**Background**

A car's anti-roll bar needs a short link to each suspension arm. We sell service parts for sport utility vehicles and need a stabilizer link with a swivelling stud at each end for the rear axle. Workshops replace it whole when it knocks. It is a middle-priced part: cost matters, but after life and safe hold.

**Goals**

- Carry 2.5 kN along the link, pushing and pulling, through millions of small swings. Nothing may yield at 1.5 times that load.
- Let each stud swing at least 18 degrees every way and turn freely.
- Have no free play from -40 to +80 °C.
- Keep a stud from pulling out under 2 kN along its own axis.
- Run for life without service in spray, salt and grit.

**Constraints**

- The joints' centres are 84 mm apart, within 0.5 mm. Both studs stand square to the line between them. Seen from either end, the far stud points a quarter turn anticlockwise from the near one.
- Each stud passes through a plain hole of 12.2 to 12.5 mm in a part 10 to 12 mm thick. It takes the car's M12 x 1.75 self-locking nut, up to 15 mm high, tightened to 90 to 110 Nm. The fitter must be able to stop the stud turning with ordinary hand tools, from whichever side can be reached.
- The mounting faces lie no more than 35 mm from the line between the joints' centres.
- With the studs straight, each joint has room for 42 mm across, and for 15 mm behind that line.
- Mass is at most 450 g.
- Volume is 100,000 links a year. The maker forms and machines chassis parts. Dies and moulds pay at this volume, but hand work must be short. Its moulds can release no more than 0.25 mm of undercut a side in a stiff material.

---

**What the link feels**

The load is 2.5 kN along the line between the joints' centres, reversing. If the body's axis runs through both centres, that load only stretches and squeezes the body. The studs are worse off. Each is a cantilever, loaded at the joint's centre and held at the mounting face, so every millimetre between the two costs strength.

Rubber bushes would avoid sliding joints. But at 18 degrees the end of a 30 mm long bush moves 15 x tan 18° = 4.9 mm. To keep that to half the rubber's thickness I need 10 mm of rubber. On an 18 mm sleeve, with a 3 mm eye wall, that makes 44 mm across, and the room is 42. The joints are therefore greased balls in plastic seats.

**One body from three round pieces**

A one-piece forging would need walls of about 5 mm and a shank of about 12 mm to fill well. That adds some 65 g and brings the link close to its 450 g limit. It also has two bores a quarter turn apart, and the whole body must swing in the lathe for each. I choose two identical round cups welded to a plain rod. The welding fixture sets the length and the quarter turn.

The rod is 9 mm mild steel S235: 2500 / 63.6 mm² = 39 MPa. A 6 mm rod would also hold statically, at 88 MPa, but would swing through 177 MPa beside a weld, which I don't trust for millions of cycles. Resistance butt welding upsets each end by 1.7 mm and throws up a flare 11.5 mm across, where the stress falls to 24 MPa. The rod is cropped from wire and pointed in the header, so that the weld starts at the middle.

**Ball, neck and swing**

The ball size follows from the neck. Bending sets the neck at 11.5 mm, with a 3 mm radius where it meets the ball. I want the seat to reach 30 degrees past the equator, so its edge lies 60 degrees from the stud's axis. On a 22 mm ball the neck's radius starts 39 degrees from the axis, which leaves 21 degrees of swing before it reaches the seat's edge. On a 20 mm ball only 17.7 would be left, too few.

The neck stays at 11.5 mm up to 12.5 mm from the ball's centre, then grows along a 6 mm radius. The worst section is about 13.3 mm out: 2500 x 13.3 / 153 mm³ = 217 MPa. A straight neck up to the boot's land, 18.5 mm out, would see 310 MPa. Mild steel would yield at the overload, so the stud is 42CrMo4, quenched and tempered. With the notch effects I estimate a peak near 300 MPa against about 380 that it endures, still to be tested.

Above the neck come a ridge, a 15.5 mm land for the boot, and a collar 20 mm across and 7 mm high. Its clamping face is 31.5 mm from the ball's centre. There the moment is 2500 x 31.5 = 79 Nm, too much for the bare shank, so the clamped face must carry it. At 90 Nm the nut pulls with about 37 kN, and the face starts to open at about 125 Nm.

The collar has flats 17.8 mm apart for an 18 mm spanner, and the tip has a socket for a 5 mm key, so the fitter can work from either side. The shank stands 32 mm out of the collar. That takes the thickest part and nut, 27 mm together, with 5 mm to spare.

The stud is cold headed with its flats and socket, and its thread is rolled on a 10.75 mm blank. The neck and land are undercuts, so they are turned. The ball is ground after hardening. Dark zinc flake covers everything but the ball.

**Getting the ball in and keeping it there**

I could load the ball from below and close the cup with a plate, but that is one more piece and one more way in for water. A blind cup loaded from the top has neither.

The seat is acetal, about 1.5 mm thick at the equator. Sideways it offers about 255 mm², so it sees about 10 MPa. An edge 30 degrees past the equator is 1.5 mm of undercut a side, and the moulds release 0.25. So the seat has six lips, moulded 18 degrees open. That leaves 12 degrees of overhang, or about 0.25 mm, right at that limit. The cup's bore shuts the lips over the ball. They bend over a band 4 mm each side of the equator, and the slits run just past it, so that no corner takes all the strain.

The cup is 32 mm outside with a 25 mm bore. Its mouth is rolled in over the lips to 21.2 mm. The ball's end is cut flat 9.3 mm below its centre, which leaves a grease chamber and puts the base at 13 mm; a full ball with the same gap and floor would need 14.7 of the 15 allowed. The floor is 2 mm thick in the middle, because the seat stands on the thick cone round it.

The cup is extruded cold from C10C, which also welds well. Turned from bar, about 60% of the steel would go to chips. The bore, groove and rim are turned in one chucking, so they share an axis.

The seat is moulded 0.15 mm wider than the bore and higher than the rim, so every seat ends up squeezed. The closed joint is then warmed until the acetal beds in to 1 to 3 Nm of friction.

**Keeping grit out**

The boot is chloroprene rubber with a 1.1 mm wall. Its large bead sits 0.5 mm a side tight in the housing's groove, under a stainless wire ring of one and a half turns. The cuff is 1.5 mm a side tight on the stud and squeezed 0.5 mm between ridge and collar. It goes with the stud's tilt, and the stud turns in it on a film of grease. The ring is coiled from spring wire. The boot is moulded with two side cheeks for its channel and brim.

**Order of assembly**

Welding and plating come first: weld the empty cups to the rod, then plate the body in zinc. Put a greased seat on each ball, press both through a funnel into the cup, roll the rim and set the seat warm. Stretch the boot over the collar on a sleeve, then open the ring over the boot. The rolled rim lies inside the boot, so plating that cracks there is out of the spray. Grease, about 1.5 g a joint, and wire are bought; the nuts belong to the car.

**Check against the brief**

- Centres, square studs and quarter turn: met as drawn, at 84 mm and 90 degrees. The fixture must hold the 0.5 mm.
- Hole, nut and hand tools: met. The thread can lie against the side of any hole, so the radius at the foot of the shank must stay inside the thread. It is 0.4 mm: on the thickest blank that makes 10.83 + 2 x 0.4 = 11.63 mm across, inside even the thinnest M12 thread of 11.70. A radius of 0.8 mm would reach 12.43, and all holes would need their edges broken. The sharper foot has to prove itself in the swing test.
- Mounting face: met, 31.5 mm.
- Room: met, 38 mm across and 13 mm behind.
- Swing: met, 20.3 degrees every way, where the neck's blend meets the steel rim. Turning is free.
- 2.5 kN for millions of swings: to be tested.
- No yield at 3.75 kN: to be tested. The rod sees 59 MPa and the neck 325, both well under yield. The cup's 3.5 mm wall bends beside the weld, and its stress has still to be worked out. The mounting face is the close one: 118 Nm against about 125, and the nut's locking drag takes some of that. More than about 5 Nm of drag lets the face open at this load. So the pull of the car's nut has to be measured, and the shank's stress worked out with the face open; if it yields, the collar must grow.
- No free play: met at room temperature when new, to be tested after heat, missed in deep cold. At -40 °C I expect about 0.02 mm sideways and more along the stud, as no spring takes up shrinkage or wear. Before release each joint needs a steel disc spring under the rim, pressing the seat into the cup's cone. Its force has to be worked out, and play, friction and pull-out checked cold and hot; it costs a piece a joint and some of the seat's height. The model still lacks this spring.
- Pull-out: to be tested hot. The lips show about 86 mm² along the stud, some 5 kN cold. The steel mouth is only 0.4 mm a side smaller than the ball, so it is the lips that hold it.
- Sealed for life: missed as drawn, and to be tested once changed. The cuff has no ring of its own and relies on stretch, which rubber slowly loses, and the boot's wall stretches near full swing. The body has plain zinc only. For a life in salt it needs zinc-nickel, and the cuff a wire ring under its brim; neither is in the model yet. The wall's stretch at full swing has to be worked out.
- Mass: met, about 380 g. Two studs at 105, two cups at 63 and the rod at 28 make 364; the rest is plastic, rubber and wire.
- Cost: not costed. Short hand work isn't shown either: the pieces have to be priced and the assembly steps timed for 100,000 links a year.

design.py (build123d, millimetres) builds the pieces and their assembly, and ends with product, the parts list, where each made piece names the folder of its shop programs. Its other words: bodies: what moves as one, the first standing still; joins: how the copies of a body hold; joints: a tree, each at 0 in the pose drawn; holds_by: the pair that keeps a setting, or hand, or load; flexible: thin and springy; stops: copies that meet at the end of a range; order: each copy with the way it comes from, and how far; show: about six seconds of the product at work; stands: false if it is held, hung or bolted down; mounted: what a wall, door or bench holds; set: formed after fitting; bends: pressed aside as the other moves; part_of: the larger machine; carries: the load of its use; yearly: how many are made in a year; spec: the ratings, loads, sizes and flows of such a product.

FILE: design.py
"""Stabilizer link: a steel rod with a sealed ball joint welded to each end, a quarter turn apart."""
import math

from build123d import *


# The pieces of a joint have their origin at the ball's centre, with z along the stud.
CENTRES = 84
TWIST = 90  # between the housings, round the rod
RATED_LOAD = 2500  # newtons along the rod

# Rod
ROD_D = 9
FLARE_D = 11.5
FLARE_LAND = 0.6
FLARE_L = 3.5

# Housing
CUP_D = 32
BASE_Z = -13
BASE_D = 24
BASE_CHAMFER_H = 4.5
BASE_R = 3
CORNER_R = 1
GROOVE_Z = 6.5
GROOVE_W = 3
GROOVE_D = 28.6
FLANGE_D = 30.4
FLANGE_H = 0.8
FLANGE_CHAMFER = 0.4
BORE_D = 25
FLOOR_T = 2  # under the ball's end; the load goes into the thick cone round it
FLOOR_CHAMFER = 5
RIM_T = 1.2
RIM_R = 0.5  # inside the rolled rim
RIM_CHAMFER = 0.7
RIM_LEAD = 0.3  # leads the seat into the bore
MOUTH_D = 21.2  # less than the ball
FLARE_FOOT = CENTRES / 2 - CUP_D / 2 - FLARE_LAND
FLOOR_Z = BASE_Z + FLOOR_T
FLANGE_Z = GROOVE_Z + GROOVE_W
FLANGE_TOP = FLANGE_Z + FLANGE_H
RIM_Z = FLANGE_TOP + RIM_R

# Ball stud
THREAD_D = 12  # M12 x 1.75 6g, for the holes in the bar and the arm
SHANK_D = 10.75  # rolling blank: mid 6g pitch diameter (10.68 to 10.83), which leaves room for the coat
SHANK_L = 32
RUN_OUT = 3
TIP_CHAMFER = 1
SOCKET_AF = 5.1  # ISO 4762 socket (5.02 to 5.14) for a 5 mm key
SOCKET_DEPTH = 6
SOCKET_MOUTH_D = 7
COLLAR_D = 20
COLLAR_Z = 24.5
COLLAR_H = 7
COLLAR_AF = 17.8  # for an ISO 272 spanner of 18
COLLAR_CHAMFER = 0.6
COLLAR_R = 0.4
STEP_R = 0.4  # stays inside the thread, clear of the hole's edge
BALL_D = 22
BALL_END_Z = -9.3  # the flat stays over the grease chamber at full tilt
BALL_END_R = 1.5
NECK_D = 11.5
NECK_R = 3
NECK_TOP = 12.5
BLEND_R = 6  # from here the neck grows with its bending moment
RIDGE_D = 18.5  # keeps the boot on its land
LAND_D = 15.5
LAND_Z = 18.5
LAND_R = 1.5
FACE_Z = COLLAR_Z + COLLAR_H
THREAD_Z = FACE_Z + RUN_OUT
TIP_Z = FACE_Z + SHANK_L
SPINS = (-65, 60)

# Seat, as it sits once the closed joint has been warmed and has bedded in to 1 to 3 Nm of friction
OVERSIZE = 0.15  # moulded wider than the bore and higher than the rim, so that every seat is squeezed
PRELOAD = 0.01  # what setting leaves of that on the diameters of ball and bore
WRAP = 30  # degrees past the ball's equator
CUP_WRAP = 38  # degrees under it, down to the grease chamber
FOOT_W = 1.5
LIPS, SLIT_W = 6, 1
SPLAY = 18  # the lips are moulded open, so that the core draws, and shut as they enter the bore
FLEX_H = 4  # each side of the equator: the lips bend evenly over this band, and the slits run through it
GREASE_R, GREASE_DEPTH = 1.5, 0.3
BEARING_D = BALL_D - PRELOAD
SEAT_D = BORE_D + PRELOAD

# Boot
BOOT_D = 38
BOOT_WALL = 1.1
BEAD_GRIP = 0.5  # a side, in the housing's groove
CUFF_GRIP = 1.5  # a side: the cuff is stretched a quarter, and stays on its land at full tilt
CUFF_SQUEEZE = 0.5  # between ridge and collar
LIP_D = 34.8
LIP_H, LIP_R = 1, 0.4
CHANNEL_D = 32.6
CHANNEL_W = 3.2
BELLY_SWEEP = 110
DOME_R, DOME_SWEEP = 11, 40
FOLD_R, FOLD_SWEEP = 2.6, 55  # the wall dips under the brim to the cuff's foot, and unrolls as the stud tilts
CUFF_D = 19.5
BRIM_D = 23
BRIM_Z, BRIM_H = 21.7, 1
BRIM_TOP_D = 18.5

# Boot ring
WIRE_D = 1.2
RING_TURNS = 1.5
RING_PITCH = 1.3
RING_BITE = 0.2  # into the rubber
RING_START = 135
RING_R = CHANNEL_D / 2 + WIRE_D / 2 - RING_BITE
RING_Z = GROOVE_Z + LIP_H + (CHANNEL_W - RING_TURNS * RING_PITCH) / 2

AXIS_Z = BOOT_D / 2
RIM_EDGE = Vector(MOUTH_D / 2, RIM_Z + RIM_T - RIM_CHAMFER)
BLEND = Vector(NECK_D / 2 + BLEND_R, NECK_TOP)  # its centre
TILT = math.degrees(math.acos((RIM_EDGE.length**2 + BLEND.length**2 - BLEND_R**2) / (2 * RIM_EDGE.length * BLEND.length))
                    + math.atan2(RIM_EDGE.X, RIM_EDGE.Y) - math.atan2(BLEND.X, BLEND.Y))  # the blend meets the rim


def corners(sketch, *points):
    """The corners of a sketch that lie at these points."""
    return [sketch.vertices().sort_by_distance((*p, 0))[0] for p in points]


def make_rod():  # as welded: the flares are the upset ends of a plain wire, 1.7 longer at each end
    with BuildPart() as rod:
        with BuildSketch():
            with BuildLine():
                shank = Polyline((0, 0), (0, ROD_D / 2), (FLARE_FOOT - FLARE_L, ROD_D / 2))
                flare = TangentArc(shank @ 1, (FLARE_FOOT, FLARE_D / 2), tangent=(1, 0))
                Polyline(flare @ 1, (CENTRES / 2, FLARE_D / 2), (CENTRES / 2, 0), (0, 0))
            make_face()
            mirror(about=Plane.YZ)
        revolve(axis=Axis.X)
        with Locations(Location((-CENTRES / 2, 0, 0)), Location((CENTRES / 2, 0, 0), (-TWIST, 0, 0))):
            Cylinder(CUP_D / 2, CUP_D, mode=Mode.SUBTRACT)  # each end sits on its housing's wall
    return rod.part


def housing_profile(open_rim=0):
    """With open_rim, the rim still stands straight, that high."""
    bore = BORE_D / 2
    with BuildSketch() as half:
        Polygon((0, BASE_Z), (BASE_D / 2, BASE_Z), (CUP_D / 2, BASE_Z + BASE_CHAMFER_H), (CUP_D / 2, GROOVE_Z),
                (GROOVE_D / 2, GROOVE_Z), (GROOVE_D / 2, FLANGE_Z), (FLANGE_D / 2, FLANGE_Z), (FLANGE_D / 2, FLANGE_TOP),
                (bore, FLANGE_TOP), (bore, FLOOR_Z + FLOOR_CHAMFER), (bore - FLOOR_CHAMFER, FLOOR_Z), (0, FLOOR_Z), align=None)
        fillet(corners(half, (BASE_D / 2, BASE_Z)), BASE_R)
        fillet(corners(half, (CUP_D / 2, BASE_Z + BASE_CHAMFER_H), (bore - FLOOR_CHAMFER, FLOOR_Z)), CORNER_R)
        chamfer(corners(half, (FLANGE_D / 2, FLANGE_TOP)), FLANGE_CHAMFER)
        if open_rim:
            with Locations((bore, FLANGE_TOP)):
                Rectangle(RIM_T, open_rim, align=Align.MIN)
            edge, lead = (bore + RIM_T, FLANGE_TOP + open_rim), (bore, FLANGE_TOP + open_rim)
        else:
            edge, lead = (MOUTH_D / 2, RIM_Z + RIM_T), (MOUTH_D / 2, RIM_Z)
            with BuildLine():  # rim, rolled in over the seat
                outside = JernArc((bore + RIM_T, FLANGE_TOP), (0, 1), RIM_R + RIM_T, 90)
                inside = JernArc((bore, FLANGE_TOP), (0, 1), RIM_R, 90)
                Polyline(outside @ 1, edge, lead, inside @ 1)
                Line(inside @ 0, outside @ 0)
            make_face()
        chamfer(corners(half, edge), RIM_CHAMFER)
        chamfer(corners(half, lead), RIM_LEAD)
    return half.sketch


def make_housing(open_rim=0):
    with BuildPart() as housing:
        with BuildSketch(Plane.XZ):
            add(housing_profile(open_rim))
        revolve(axis=Axis.Z)
    return housing.part


def stud_profile(ball_stock=0):
    """With ball_stock, the ball is not yet ground."""
    ball, neck, land, ridge, shank = BALL_D / 2 + ball_stock, NECK_D / 2, LAND_D / 2, RIDGE_D / 2, SHANK_D / 2
    end, root = (math.sqrt(ball**2 - BALL_END_Z**2), BALL_END_Z), (neck, math.sqrt(ball**2 - neck**2))
    with BuildSketch() as half:
        with BuildLine():
            RadiusArc(end, root, -ball)
            blend = JernArc((neck, NECK_TOP), (0, 1), BLEND_R, -math.degrees(math.acos(1 - (ridge - neck) / BLEND_R)))
            Line(root, blend @ 0)
            Polyline(blend @ 1, (ridge, COLLAR_Z), (COLLAR_D / 2, COLLAR_Z), (COLLAR_D / 2, FACE_Z), (shank, FACE_Z),
                     (shank, THREAD_Z), (THREAD_D / 2, THREAD_Z), (THREAD_D / 2, TIP_Z), (0, TIP_Z), (0, BALL_END_Z), end)
        make_face()
        with Locations((land, LAND_Z)):
            RectangleRounded(LAND_D, COLLAR_Z - LAND_Z, LAND_R, align=Align.MIN, mode=Mode.SUBTRACT)
        fillet(corners(half, end), BALL_END_R)
        fillet(corners(half, root), NECK_R)
        fillet(corners(half, (shank, FACE_Z)), STEP_R)
        fillet(corners(half, (COLLAR_D / 2, FACE_Z)), COLLAR_R)
        chamfer(corners(half, (COLLAR_D / 2, COLLAR_Z)), COLLAR_CHAMFER)
        chamfer(corners(half, (THREAD_D / 2, TIP_Z)), TIP_CHAMFER)
    return half.sketch


def make_ball_stud():
    with BuildPart() as stud:
        with BuildSketch(Plane.XZ):
            add(stud_profile())
        revolve(axis=Axis.Z)
        with BuildSketch(Plane.XY.offset(FACE_Z)):  # spanner flats
            with PolarLocations(COLLAR_AF / 2, 2):
                Rectangle(COLLAR_D, COLLAR_D, align=(Align.MIN, Align.CENTER))
        extrude(amount=-COLLAR_H - LAND_R, mode=Mode.SUBTRACT)
        with BuildSketch(Plane.XY.offset(TIP_Z)):  # key socket
            RegularPolygon(SOCKET_AF / 2, 6, major_radius=False)
        extrude(amount=-SOCKET_DEPTH, mode=Mode.SUBTRACT)
        with Locations((0, 0, TIP_Z)):
            Cone(0, SOCKET_MOUTH_D / 2, SOCKET_MOUTH_D / 2, align=(Align.CENTER, Align.CENTER, Align.MAX), mode=Mode.SUBTRACT)
    return stud.part


def seat_profile(splay=0, oversize=0):  # a slit cup round the ball
    """With splay and oversize, it is as moulded."""
    ball, outer = BEARING_D / 2, (SEAT_D + oversize) / 2
    pivot, root, wall_z = Vector((ball + outer) / 2, 0), (outer, -FLEX_H), FLOOR_Z + FLOOR_CHAMFER
    flex = math.degrees(math.asin(FLEX_H / ball))
    shut = (0, 0), (MOUTH_D / 2 + RIM_LEAD, RIM_Z + oversize), (outer, RIM_Z + oversize), (outer, FLEX_H)
    centre, mouth, top, knee = (pivot + (Vector(p) - pivot).rotate(Axis.Z, -splay) for p in shut)
    with BuildSketch() as half:
        with BuildLine():
            lip = CenterArc(centre, ball, flex - splay, WRAP - flex)
            cup = CenterArc((0, 0), ball, -flex, flex - CUP_WRAP)
            TangentArc(cup @ 0, lip @ 0, tangent=-(cup % 0))  # the band that bends, inside and outside
            if splay:
                TangentArc(root, knee, tangent=(0, 1))
            else:
                Line(root, knee)
            chamber = (cup @ 1).X
            foot_z = wall_z - (SEAT_D / 2 - chamber - FOOT_W)
            Polyline(lip @ 1, mouth, top, knee)
            Polyline(root, (SEAT_D / 2, wall_z), (chamber + FOOT_W, foot_z), (chamber, foot_z), cup @ 1)
        make_face()
        fillet(corners(half, (top.X, top.Y)), RIM_R)
    return half.sketch


def make_seat(splay=0, oversize=0):
    gap = SLIT_W / 2 + 2 * oversize  # setting squeezes the oversize into the slits
    spread = gap + RIM_Z * math.tan(math.radians(splay)) * math.sin(math.pi / LIPS)
    with BuildPart() as seat:
        with BuildSketch(Plane.XZ):
            add(seat_profile(splay, oversize))
        revolve(axis=Axis.Z)
        for k in range(LIPS):
            with BuildSketch(Plane.XZ.rotated((0, 0, 360 * k / LIPS))):  # slit
                Polygon((-gap, 0), (gap, 0), (spread, RIM_Z), (-spread, RIM_Z), align=None)
                SlotCenterToCenter(2 * FLEX_H, 2 * gap, rotation=90)
            extrude(amount=CUP_D, mode=Mode.SUBTRACT)
        for k in range(LIPS // 2):  # grease grooves, from the slits to the chamber
            Torus(BEARING_D / 2 + GREASE_DEPTH - GREASE_R, GREASE_R, rotation=(90, 90 + 360 * k / LIPS, 0), mode=Mode.SUBTRACT)
    return seat.part


def make_boot():
    channel, cuff, brim, flange = CHANNEL_D / 2, CUFF_D / 2, BRIM_D / 2, FLANGE_D / 2
    bead, bore = GROOVE_D / 2 - BEAD_GRIP, LAND_D / 2 - CUFF_GRIP
    lip_z, top_z = GROOVE_Z + LIP_H, COLLAR_Z + CUFF_SQUEEZE
    root = (cuff, LAND_Z + BOOT_WALL)
    belly_z, belly_r = lip_z + CHANNEL_W, BOOT_D / 2 - channel
    with BuildPart() as boot:
        with BuildSketch(Plane.XZ) as half:
            with BuildLine():
                ends = []
                for depth in (0, BOOT_WALL):  # the wall's outer and inner face
                    belly = JernArc((channel, belly_z + depth), (1, 0), belly_r - depth, BELLY_SWEEP)
                    dome = JernArc(belly @ 1, belly % 1, DOME_R - depth, DOME_SWEEP)
                    ends.append(JernArc(dome @ 1, dome % 1, FOLD_R - depth, FOLD_SWEEP) @ 1)
                Polyline(ends[0], root, (cuff, BRIM_Z), (brim, BRIM_Z), (brim, BRIM_Z + BRIM_H), (BRIM_TOP_D / 2, top_z),
                         (bore, top_z), (bore, LAND_Z), (cuff + BOOT_WALL / 2, LAND_Z), ends[1])
                Polyline((channel, belly_z), (channel, lip_z), (LIP_D / 2, lip_z), (LIP_D / 2, GROOVE_Z), (bead, GROOVE_Z),
                         (bead, FLANGE_Z), (flange, FLANGE_Z), (flange, belly_z + BOOT_WALL), (channel, belly_z + BOOT_WALL))
            make_face()
            fillet(corners(half, (bore, top_z), (bore, LAND_Z)), LAND_R)
            fillet(corners(half, (flange, belly_z + BOOT_WALL)), CORNER_R)
            fillet(corners(half, (LIP_D / 2, lip_z), (LIP_D / 2, GROOVE_Z), root, (cuff, BRIM_Z), (brim, BRIM_Z)), LIP_R)
        revolve(axis=Axis.Z)
    return boot.part


def make_boot_ring():
    with BuildPart() as ring:
        with BuildLine():
            coil = Helix(RING_PITCH, RING_TURNS * RING_PITCH, RING_R, center=(0, 0, RING_Z))
        with BuildSketch(Plane(coil @ 0, z_dir=coil % 0)):
            Circle(WIRE_D / 2)
        sweep(is_frenet=True)
    return ring.part


PLACES = [Location((0, 0, AXIS_Z)), Location((CENTRES, 0, AXIS_Z), (-TWIST, 0, 0))]
BALLS = [list(place.position) for place in PLACES]
AXES = [[round(v, 6) for v in place.z_axis.direction] for place in PLACES]

if __name__ == "__main__":
    housing, stud, seat = make_housing(), make_ball_stud(), make_seat()
    boot, ring = make_boot(), make_boot_ring()
    assembly = Compound(children=[
        Location((CENTRES / 2, 0, AXIS_Z)) * make_rod(),  # Rod-1
        *[place * housing for place in PLACES],  # Housing
        *[place * seat for place in PLACES],  # Seat
        *[place * Rot(Z=spin) * stud for place, spin in zip(PLACES, SPINS)],  # Ball stud
        *[place * boot for place in PLACES],  # Boot
        *[place * Rot(Z=RING_START) * ring for place in PLACES],  # Boot ring
    ])

ENDS = list(zip((1, 2), BALLS, AXES))
product = {
    "name": "Stabilizer link",
    "yearly": 100000,
    "part_of": "car's rear suspension",
    "stands": False,
    "pieces": {
        "Rod": {"folder": "rod", "material": "mild steel S235", "finish": "#d8d4b8 zinc steel", "set": True},
        "Housing": {"folder": "housing", "material": "cold-heading steel C10C", "finish": "#d8d4b8 zinc steel", "set": True},
        "Ball stud": {"folder": "ball_stud", "material": "alloy steel 42CrMo4", "finish": "#55565a steel"},
        "Seat": {"folder": "seat", "material": "acetal (POM)", "finish": "white plastic", "set": True},
        "Boot": {"folder": "boot", "material": "rubber CR", "finish": "black rubber"},
        "Boot ring": {"folder": "boot_ring", "material": "stainless spring steel 301", "finish": "stainless steel", "flexible": True},
    },
    "bodies": {"link": ["Rod-1"], "stud 1": ["Ball stud-1"], "stud 2": ["Ball stud-2"]},
    "joins": [join for n in (1, 2) for join in (
        ["Rod-1", f"Housing-{n}", "weld"],  # resistance butt weld, upset until the jig stops at the centre distance
        [f"Seat-{n}", f"Housing-{n}", "crimp"],  # pressed in, and the rim rolled over it
        [f"Boot-{n}", f"Housing-{n}", "snap"],
        [f"Boot ring-{n}", f"Boot-{n}", "clamp"])],
    "joints": [{"name": f"ball {n}", "type": "ball", "on": "link", "moves": f"stud {n}", "at": at, "axis": axis,
                "range": [-TILT, TILT],  # a cone of this half angle, in which the stud spins freely
                "holds_by": "load"}  # the suspension swings it; off the car the preloaded seat's friction holds it
               for n, at, axis in ENDS],
    "stops": [{"joint": f"ball {n}.{way}", "at": at, "between": [f"Ball stud-{n}", f"Housing-{n}"]}
              for n in (1, 2) for way in ("tilt", "lean") for at in (-TILT, TILT)],
    "bends": [[f"Boot-{n}", f"Ball stud-{n}"] for n in (1, 2)],  # the cuff grips the stud and goes with it while the bulge folds
    "order": [
        {"put": ["Rod-1"]},
        {"put": ["Housing-1"], "from": [-1, 0, 0], "travel": 20},
        {"put": ["Housing-2"], "from": [1, 0, 0], "travel": 20},  # then the body is plated
        *[step for n, at, axis in ENDS for step in (
            {"group": f"ball and seat {n}", "steps": [
                {"put": [f"Ball stud-{n}"]},
                {"put": [f"Seat-{n}"], "from": [-v for v in axis], "travel": 30}]},  # with 1.5 g of grease, which is not drawn
            {"put": [f"@ball and seat {n}"], "from": axis, "travel": 30},  # through a funnel; then the rim is rolled in and the seat set warm
            {"put": [f"Boot-{n}"], "from": axis, "travel": 65},  # over a sleeve on the collar, onto the greased land
            {"put": [f"Boot ring-{n}"], "from": axis, "travel": 65})],
    ],
    "mounted": ["Ball stud-1"],
    "carries": [{"on": ["Ball stud-2"], "newtons": RATED_LOAD, "way": [1, 0, 0]}],
    "spec": {"grams": 380, "mates": [[f"Ball stud-{n}", "M12"] for n in (1, 2)],
             "loads": [{"on": "Ball stud-2", "newtons": RATED_LOAD, "way": [way, 0, 0], "at": BALLS[1]} for way in (1, -1)]},
    "show": [
        {"move": {"ball 1.tilt": 12, "ball 2.tilt": -12}, "seconds": 1},
        {"move": {"ball 1.tilt": -12, "ball 2.tilt": 12}, "seconds": 1.5},
        {"move": {"ball 1.tilt": 0, "ball 2.tilt": 0, "ball 1.lean": 12, "ball 2.lean": 12}, "seconds": 1},
        {"move": {"ball 1.lean": -12, "ball 2.lean": -12}, "seconds": 1.5},
        {"move": {"ball 1.lean": 0, "ball 2.lean": 0, "ball 1.turn": 180, "ball 2.turn": 180}, "seconds": 1.5},
    ],
}
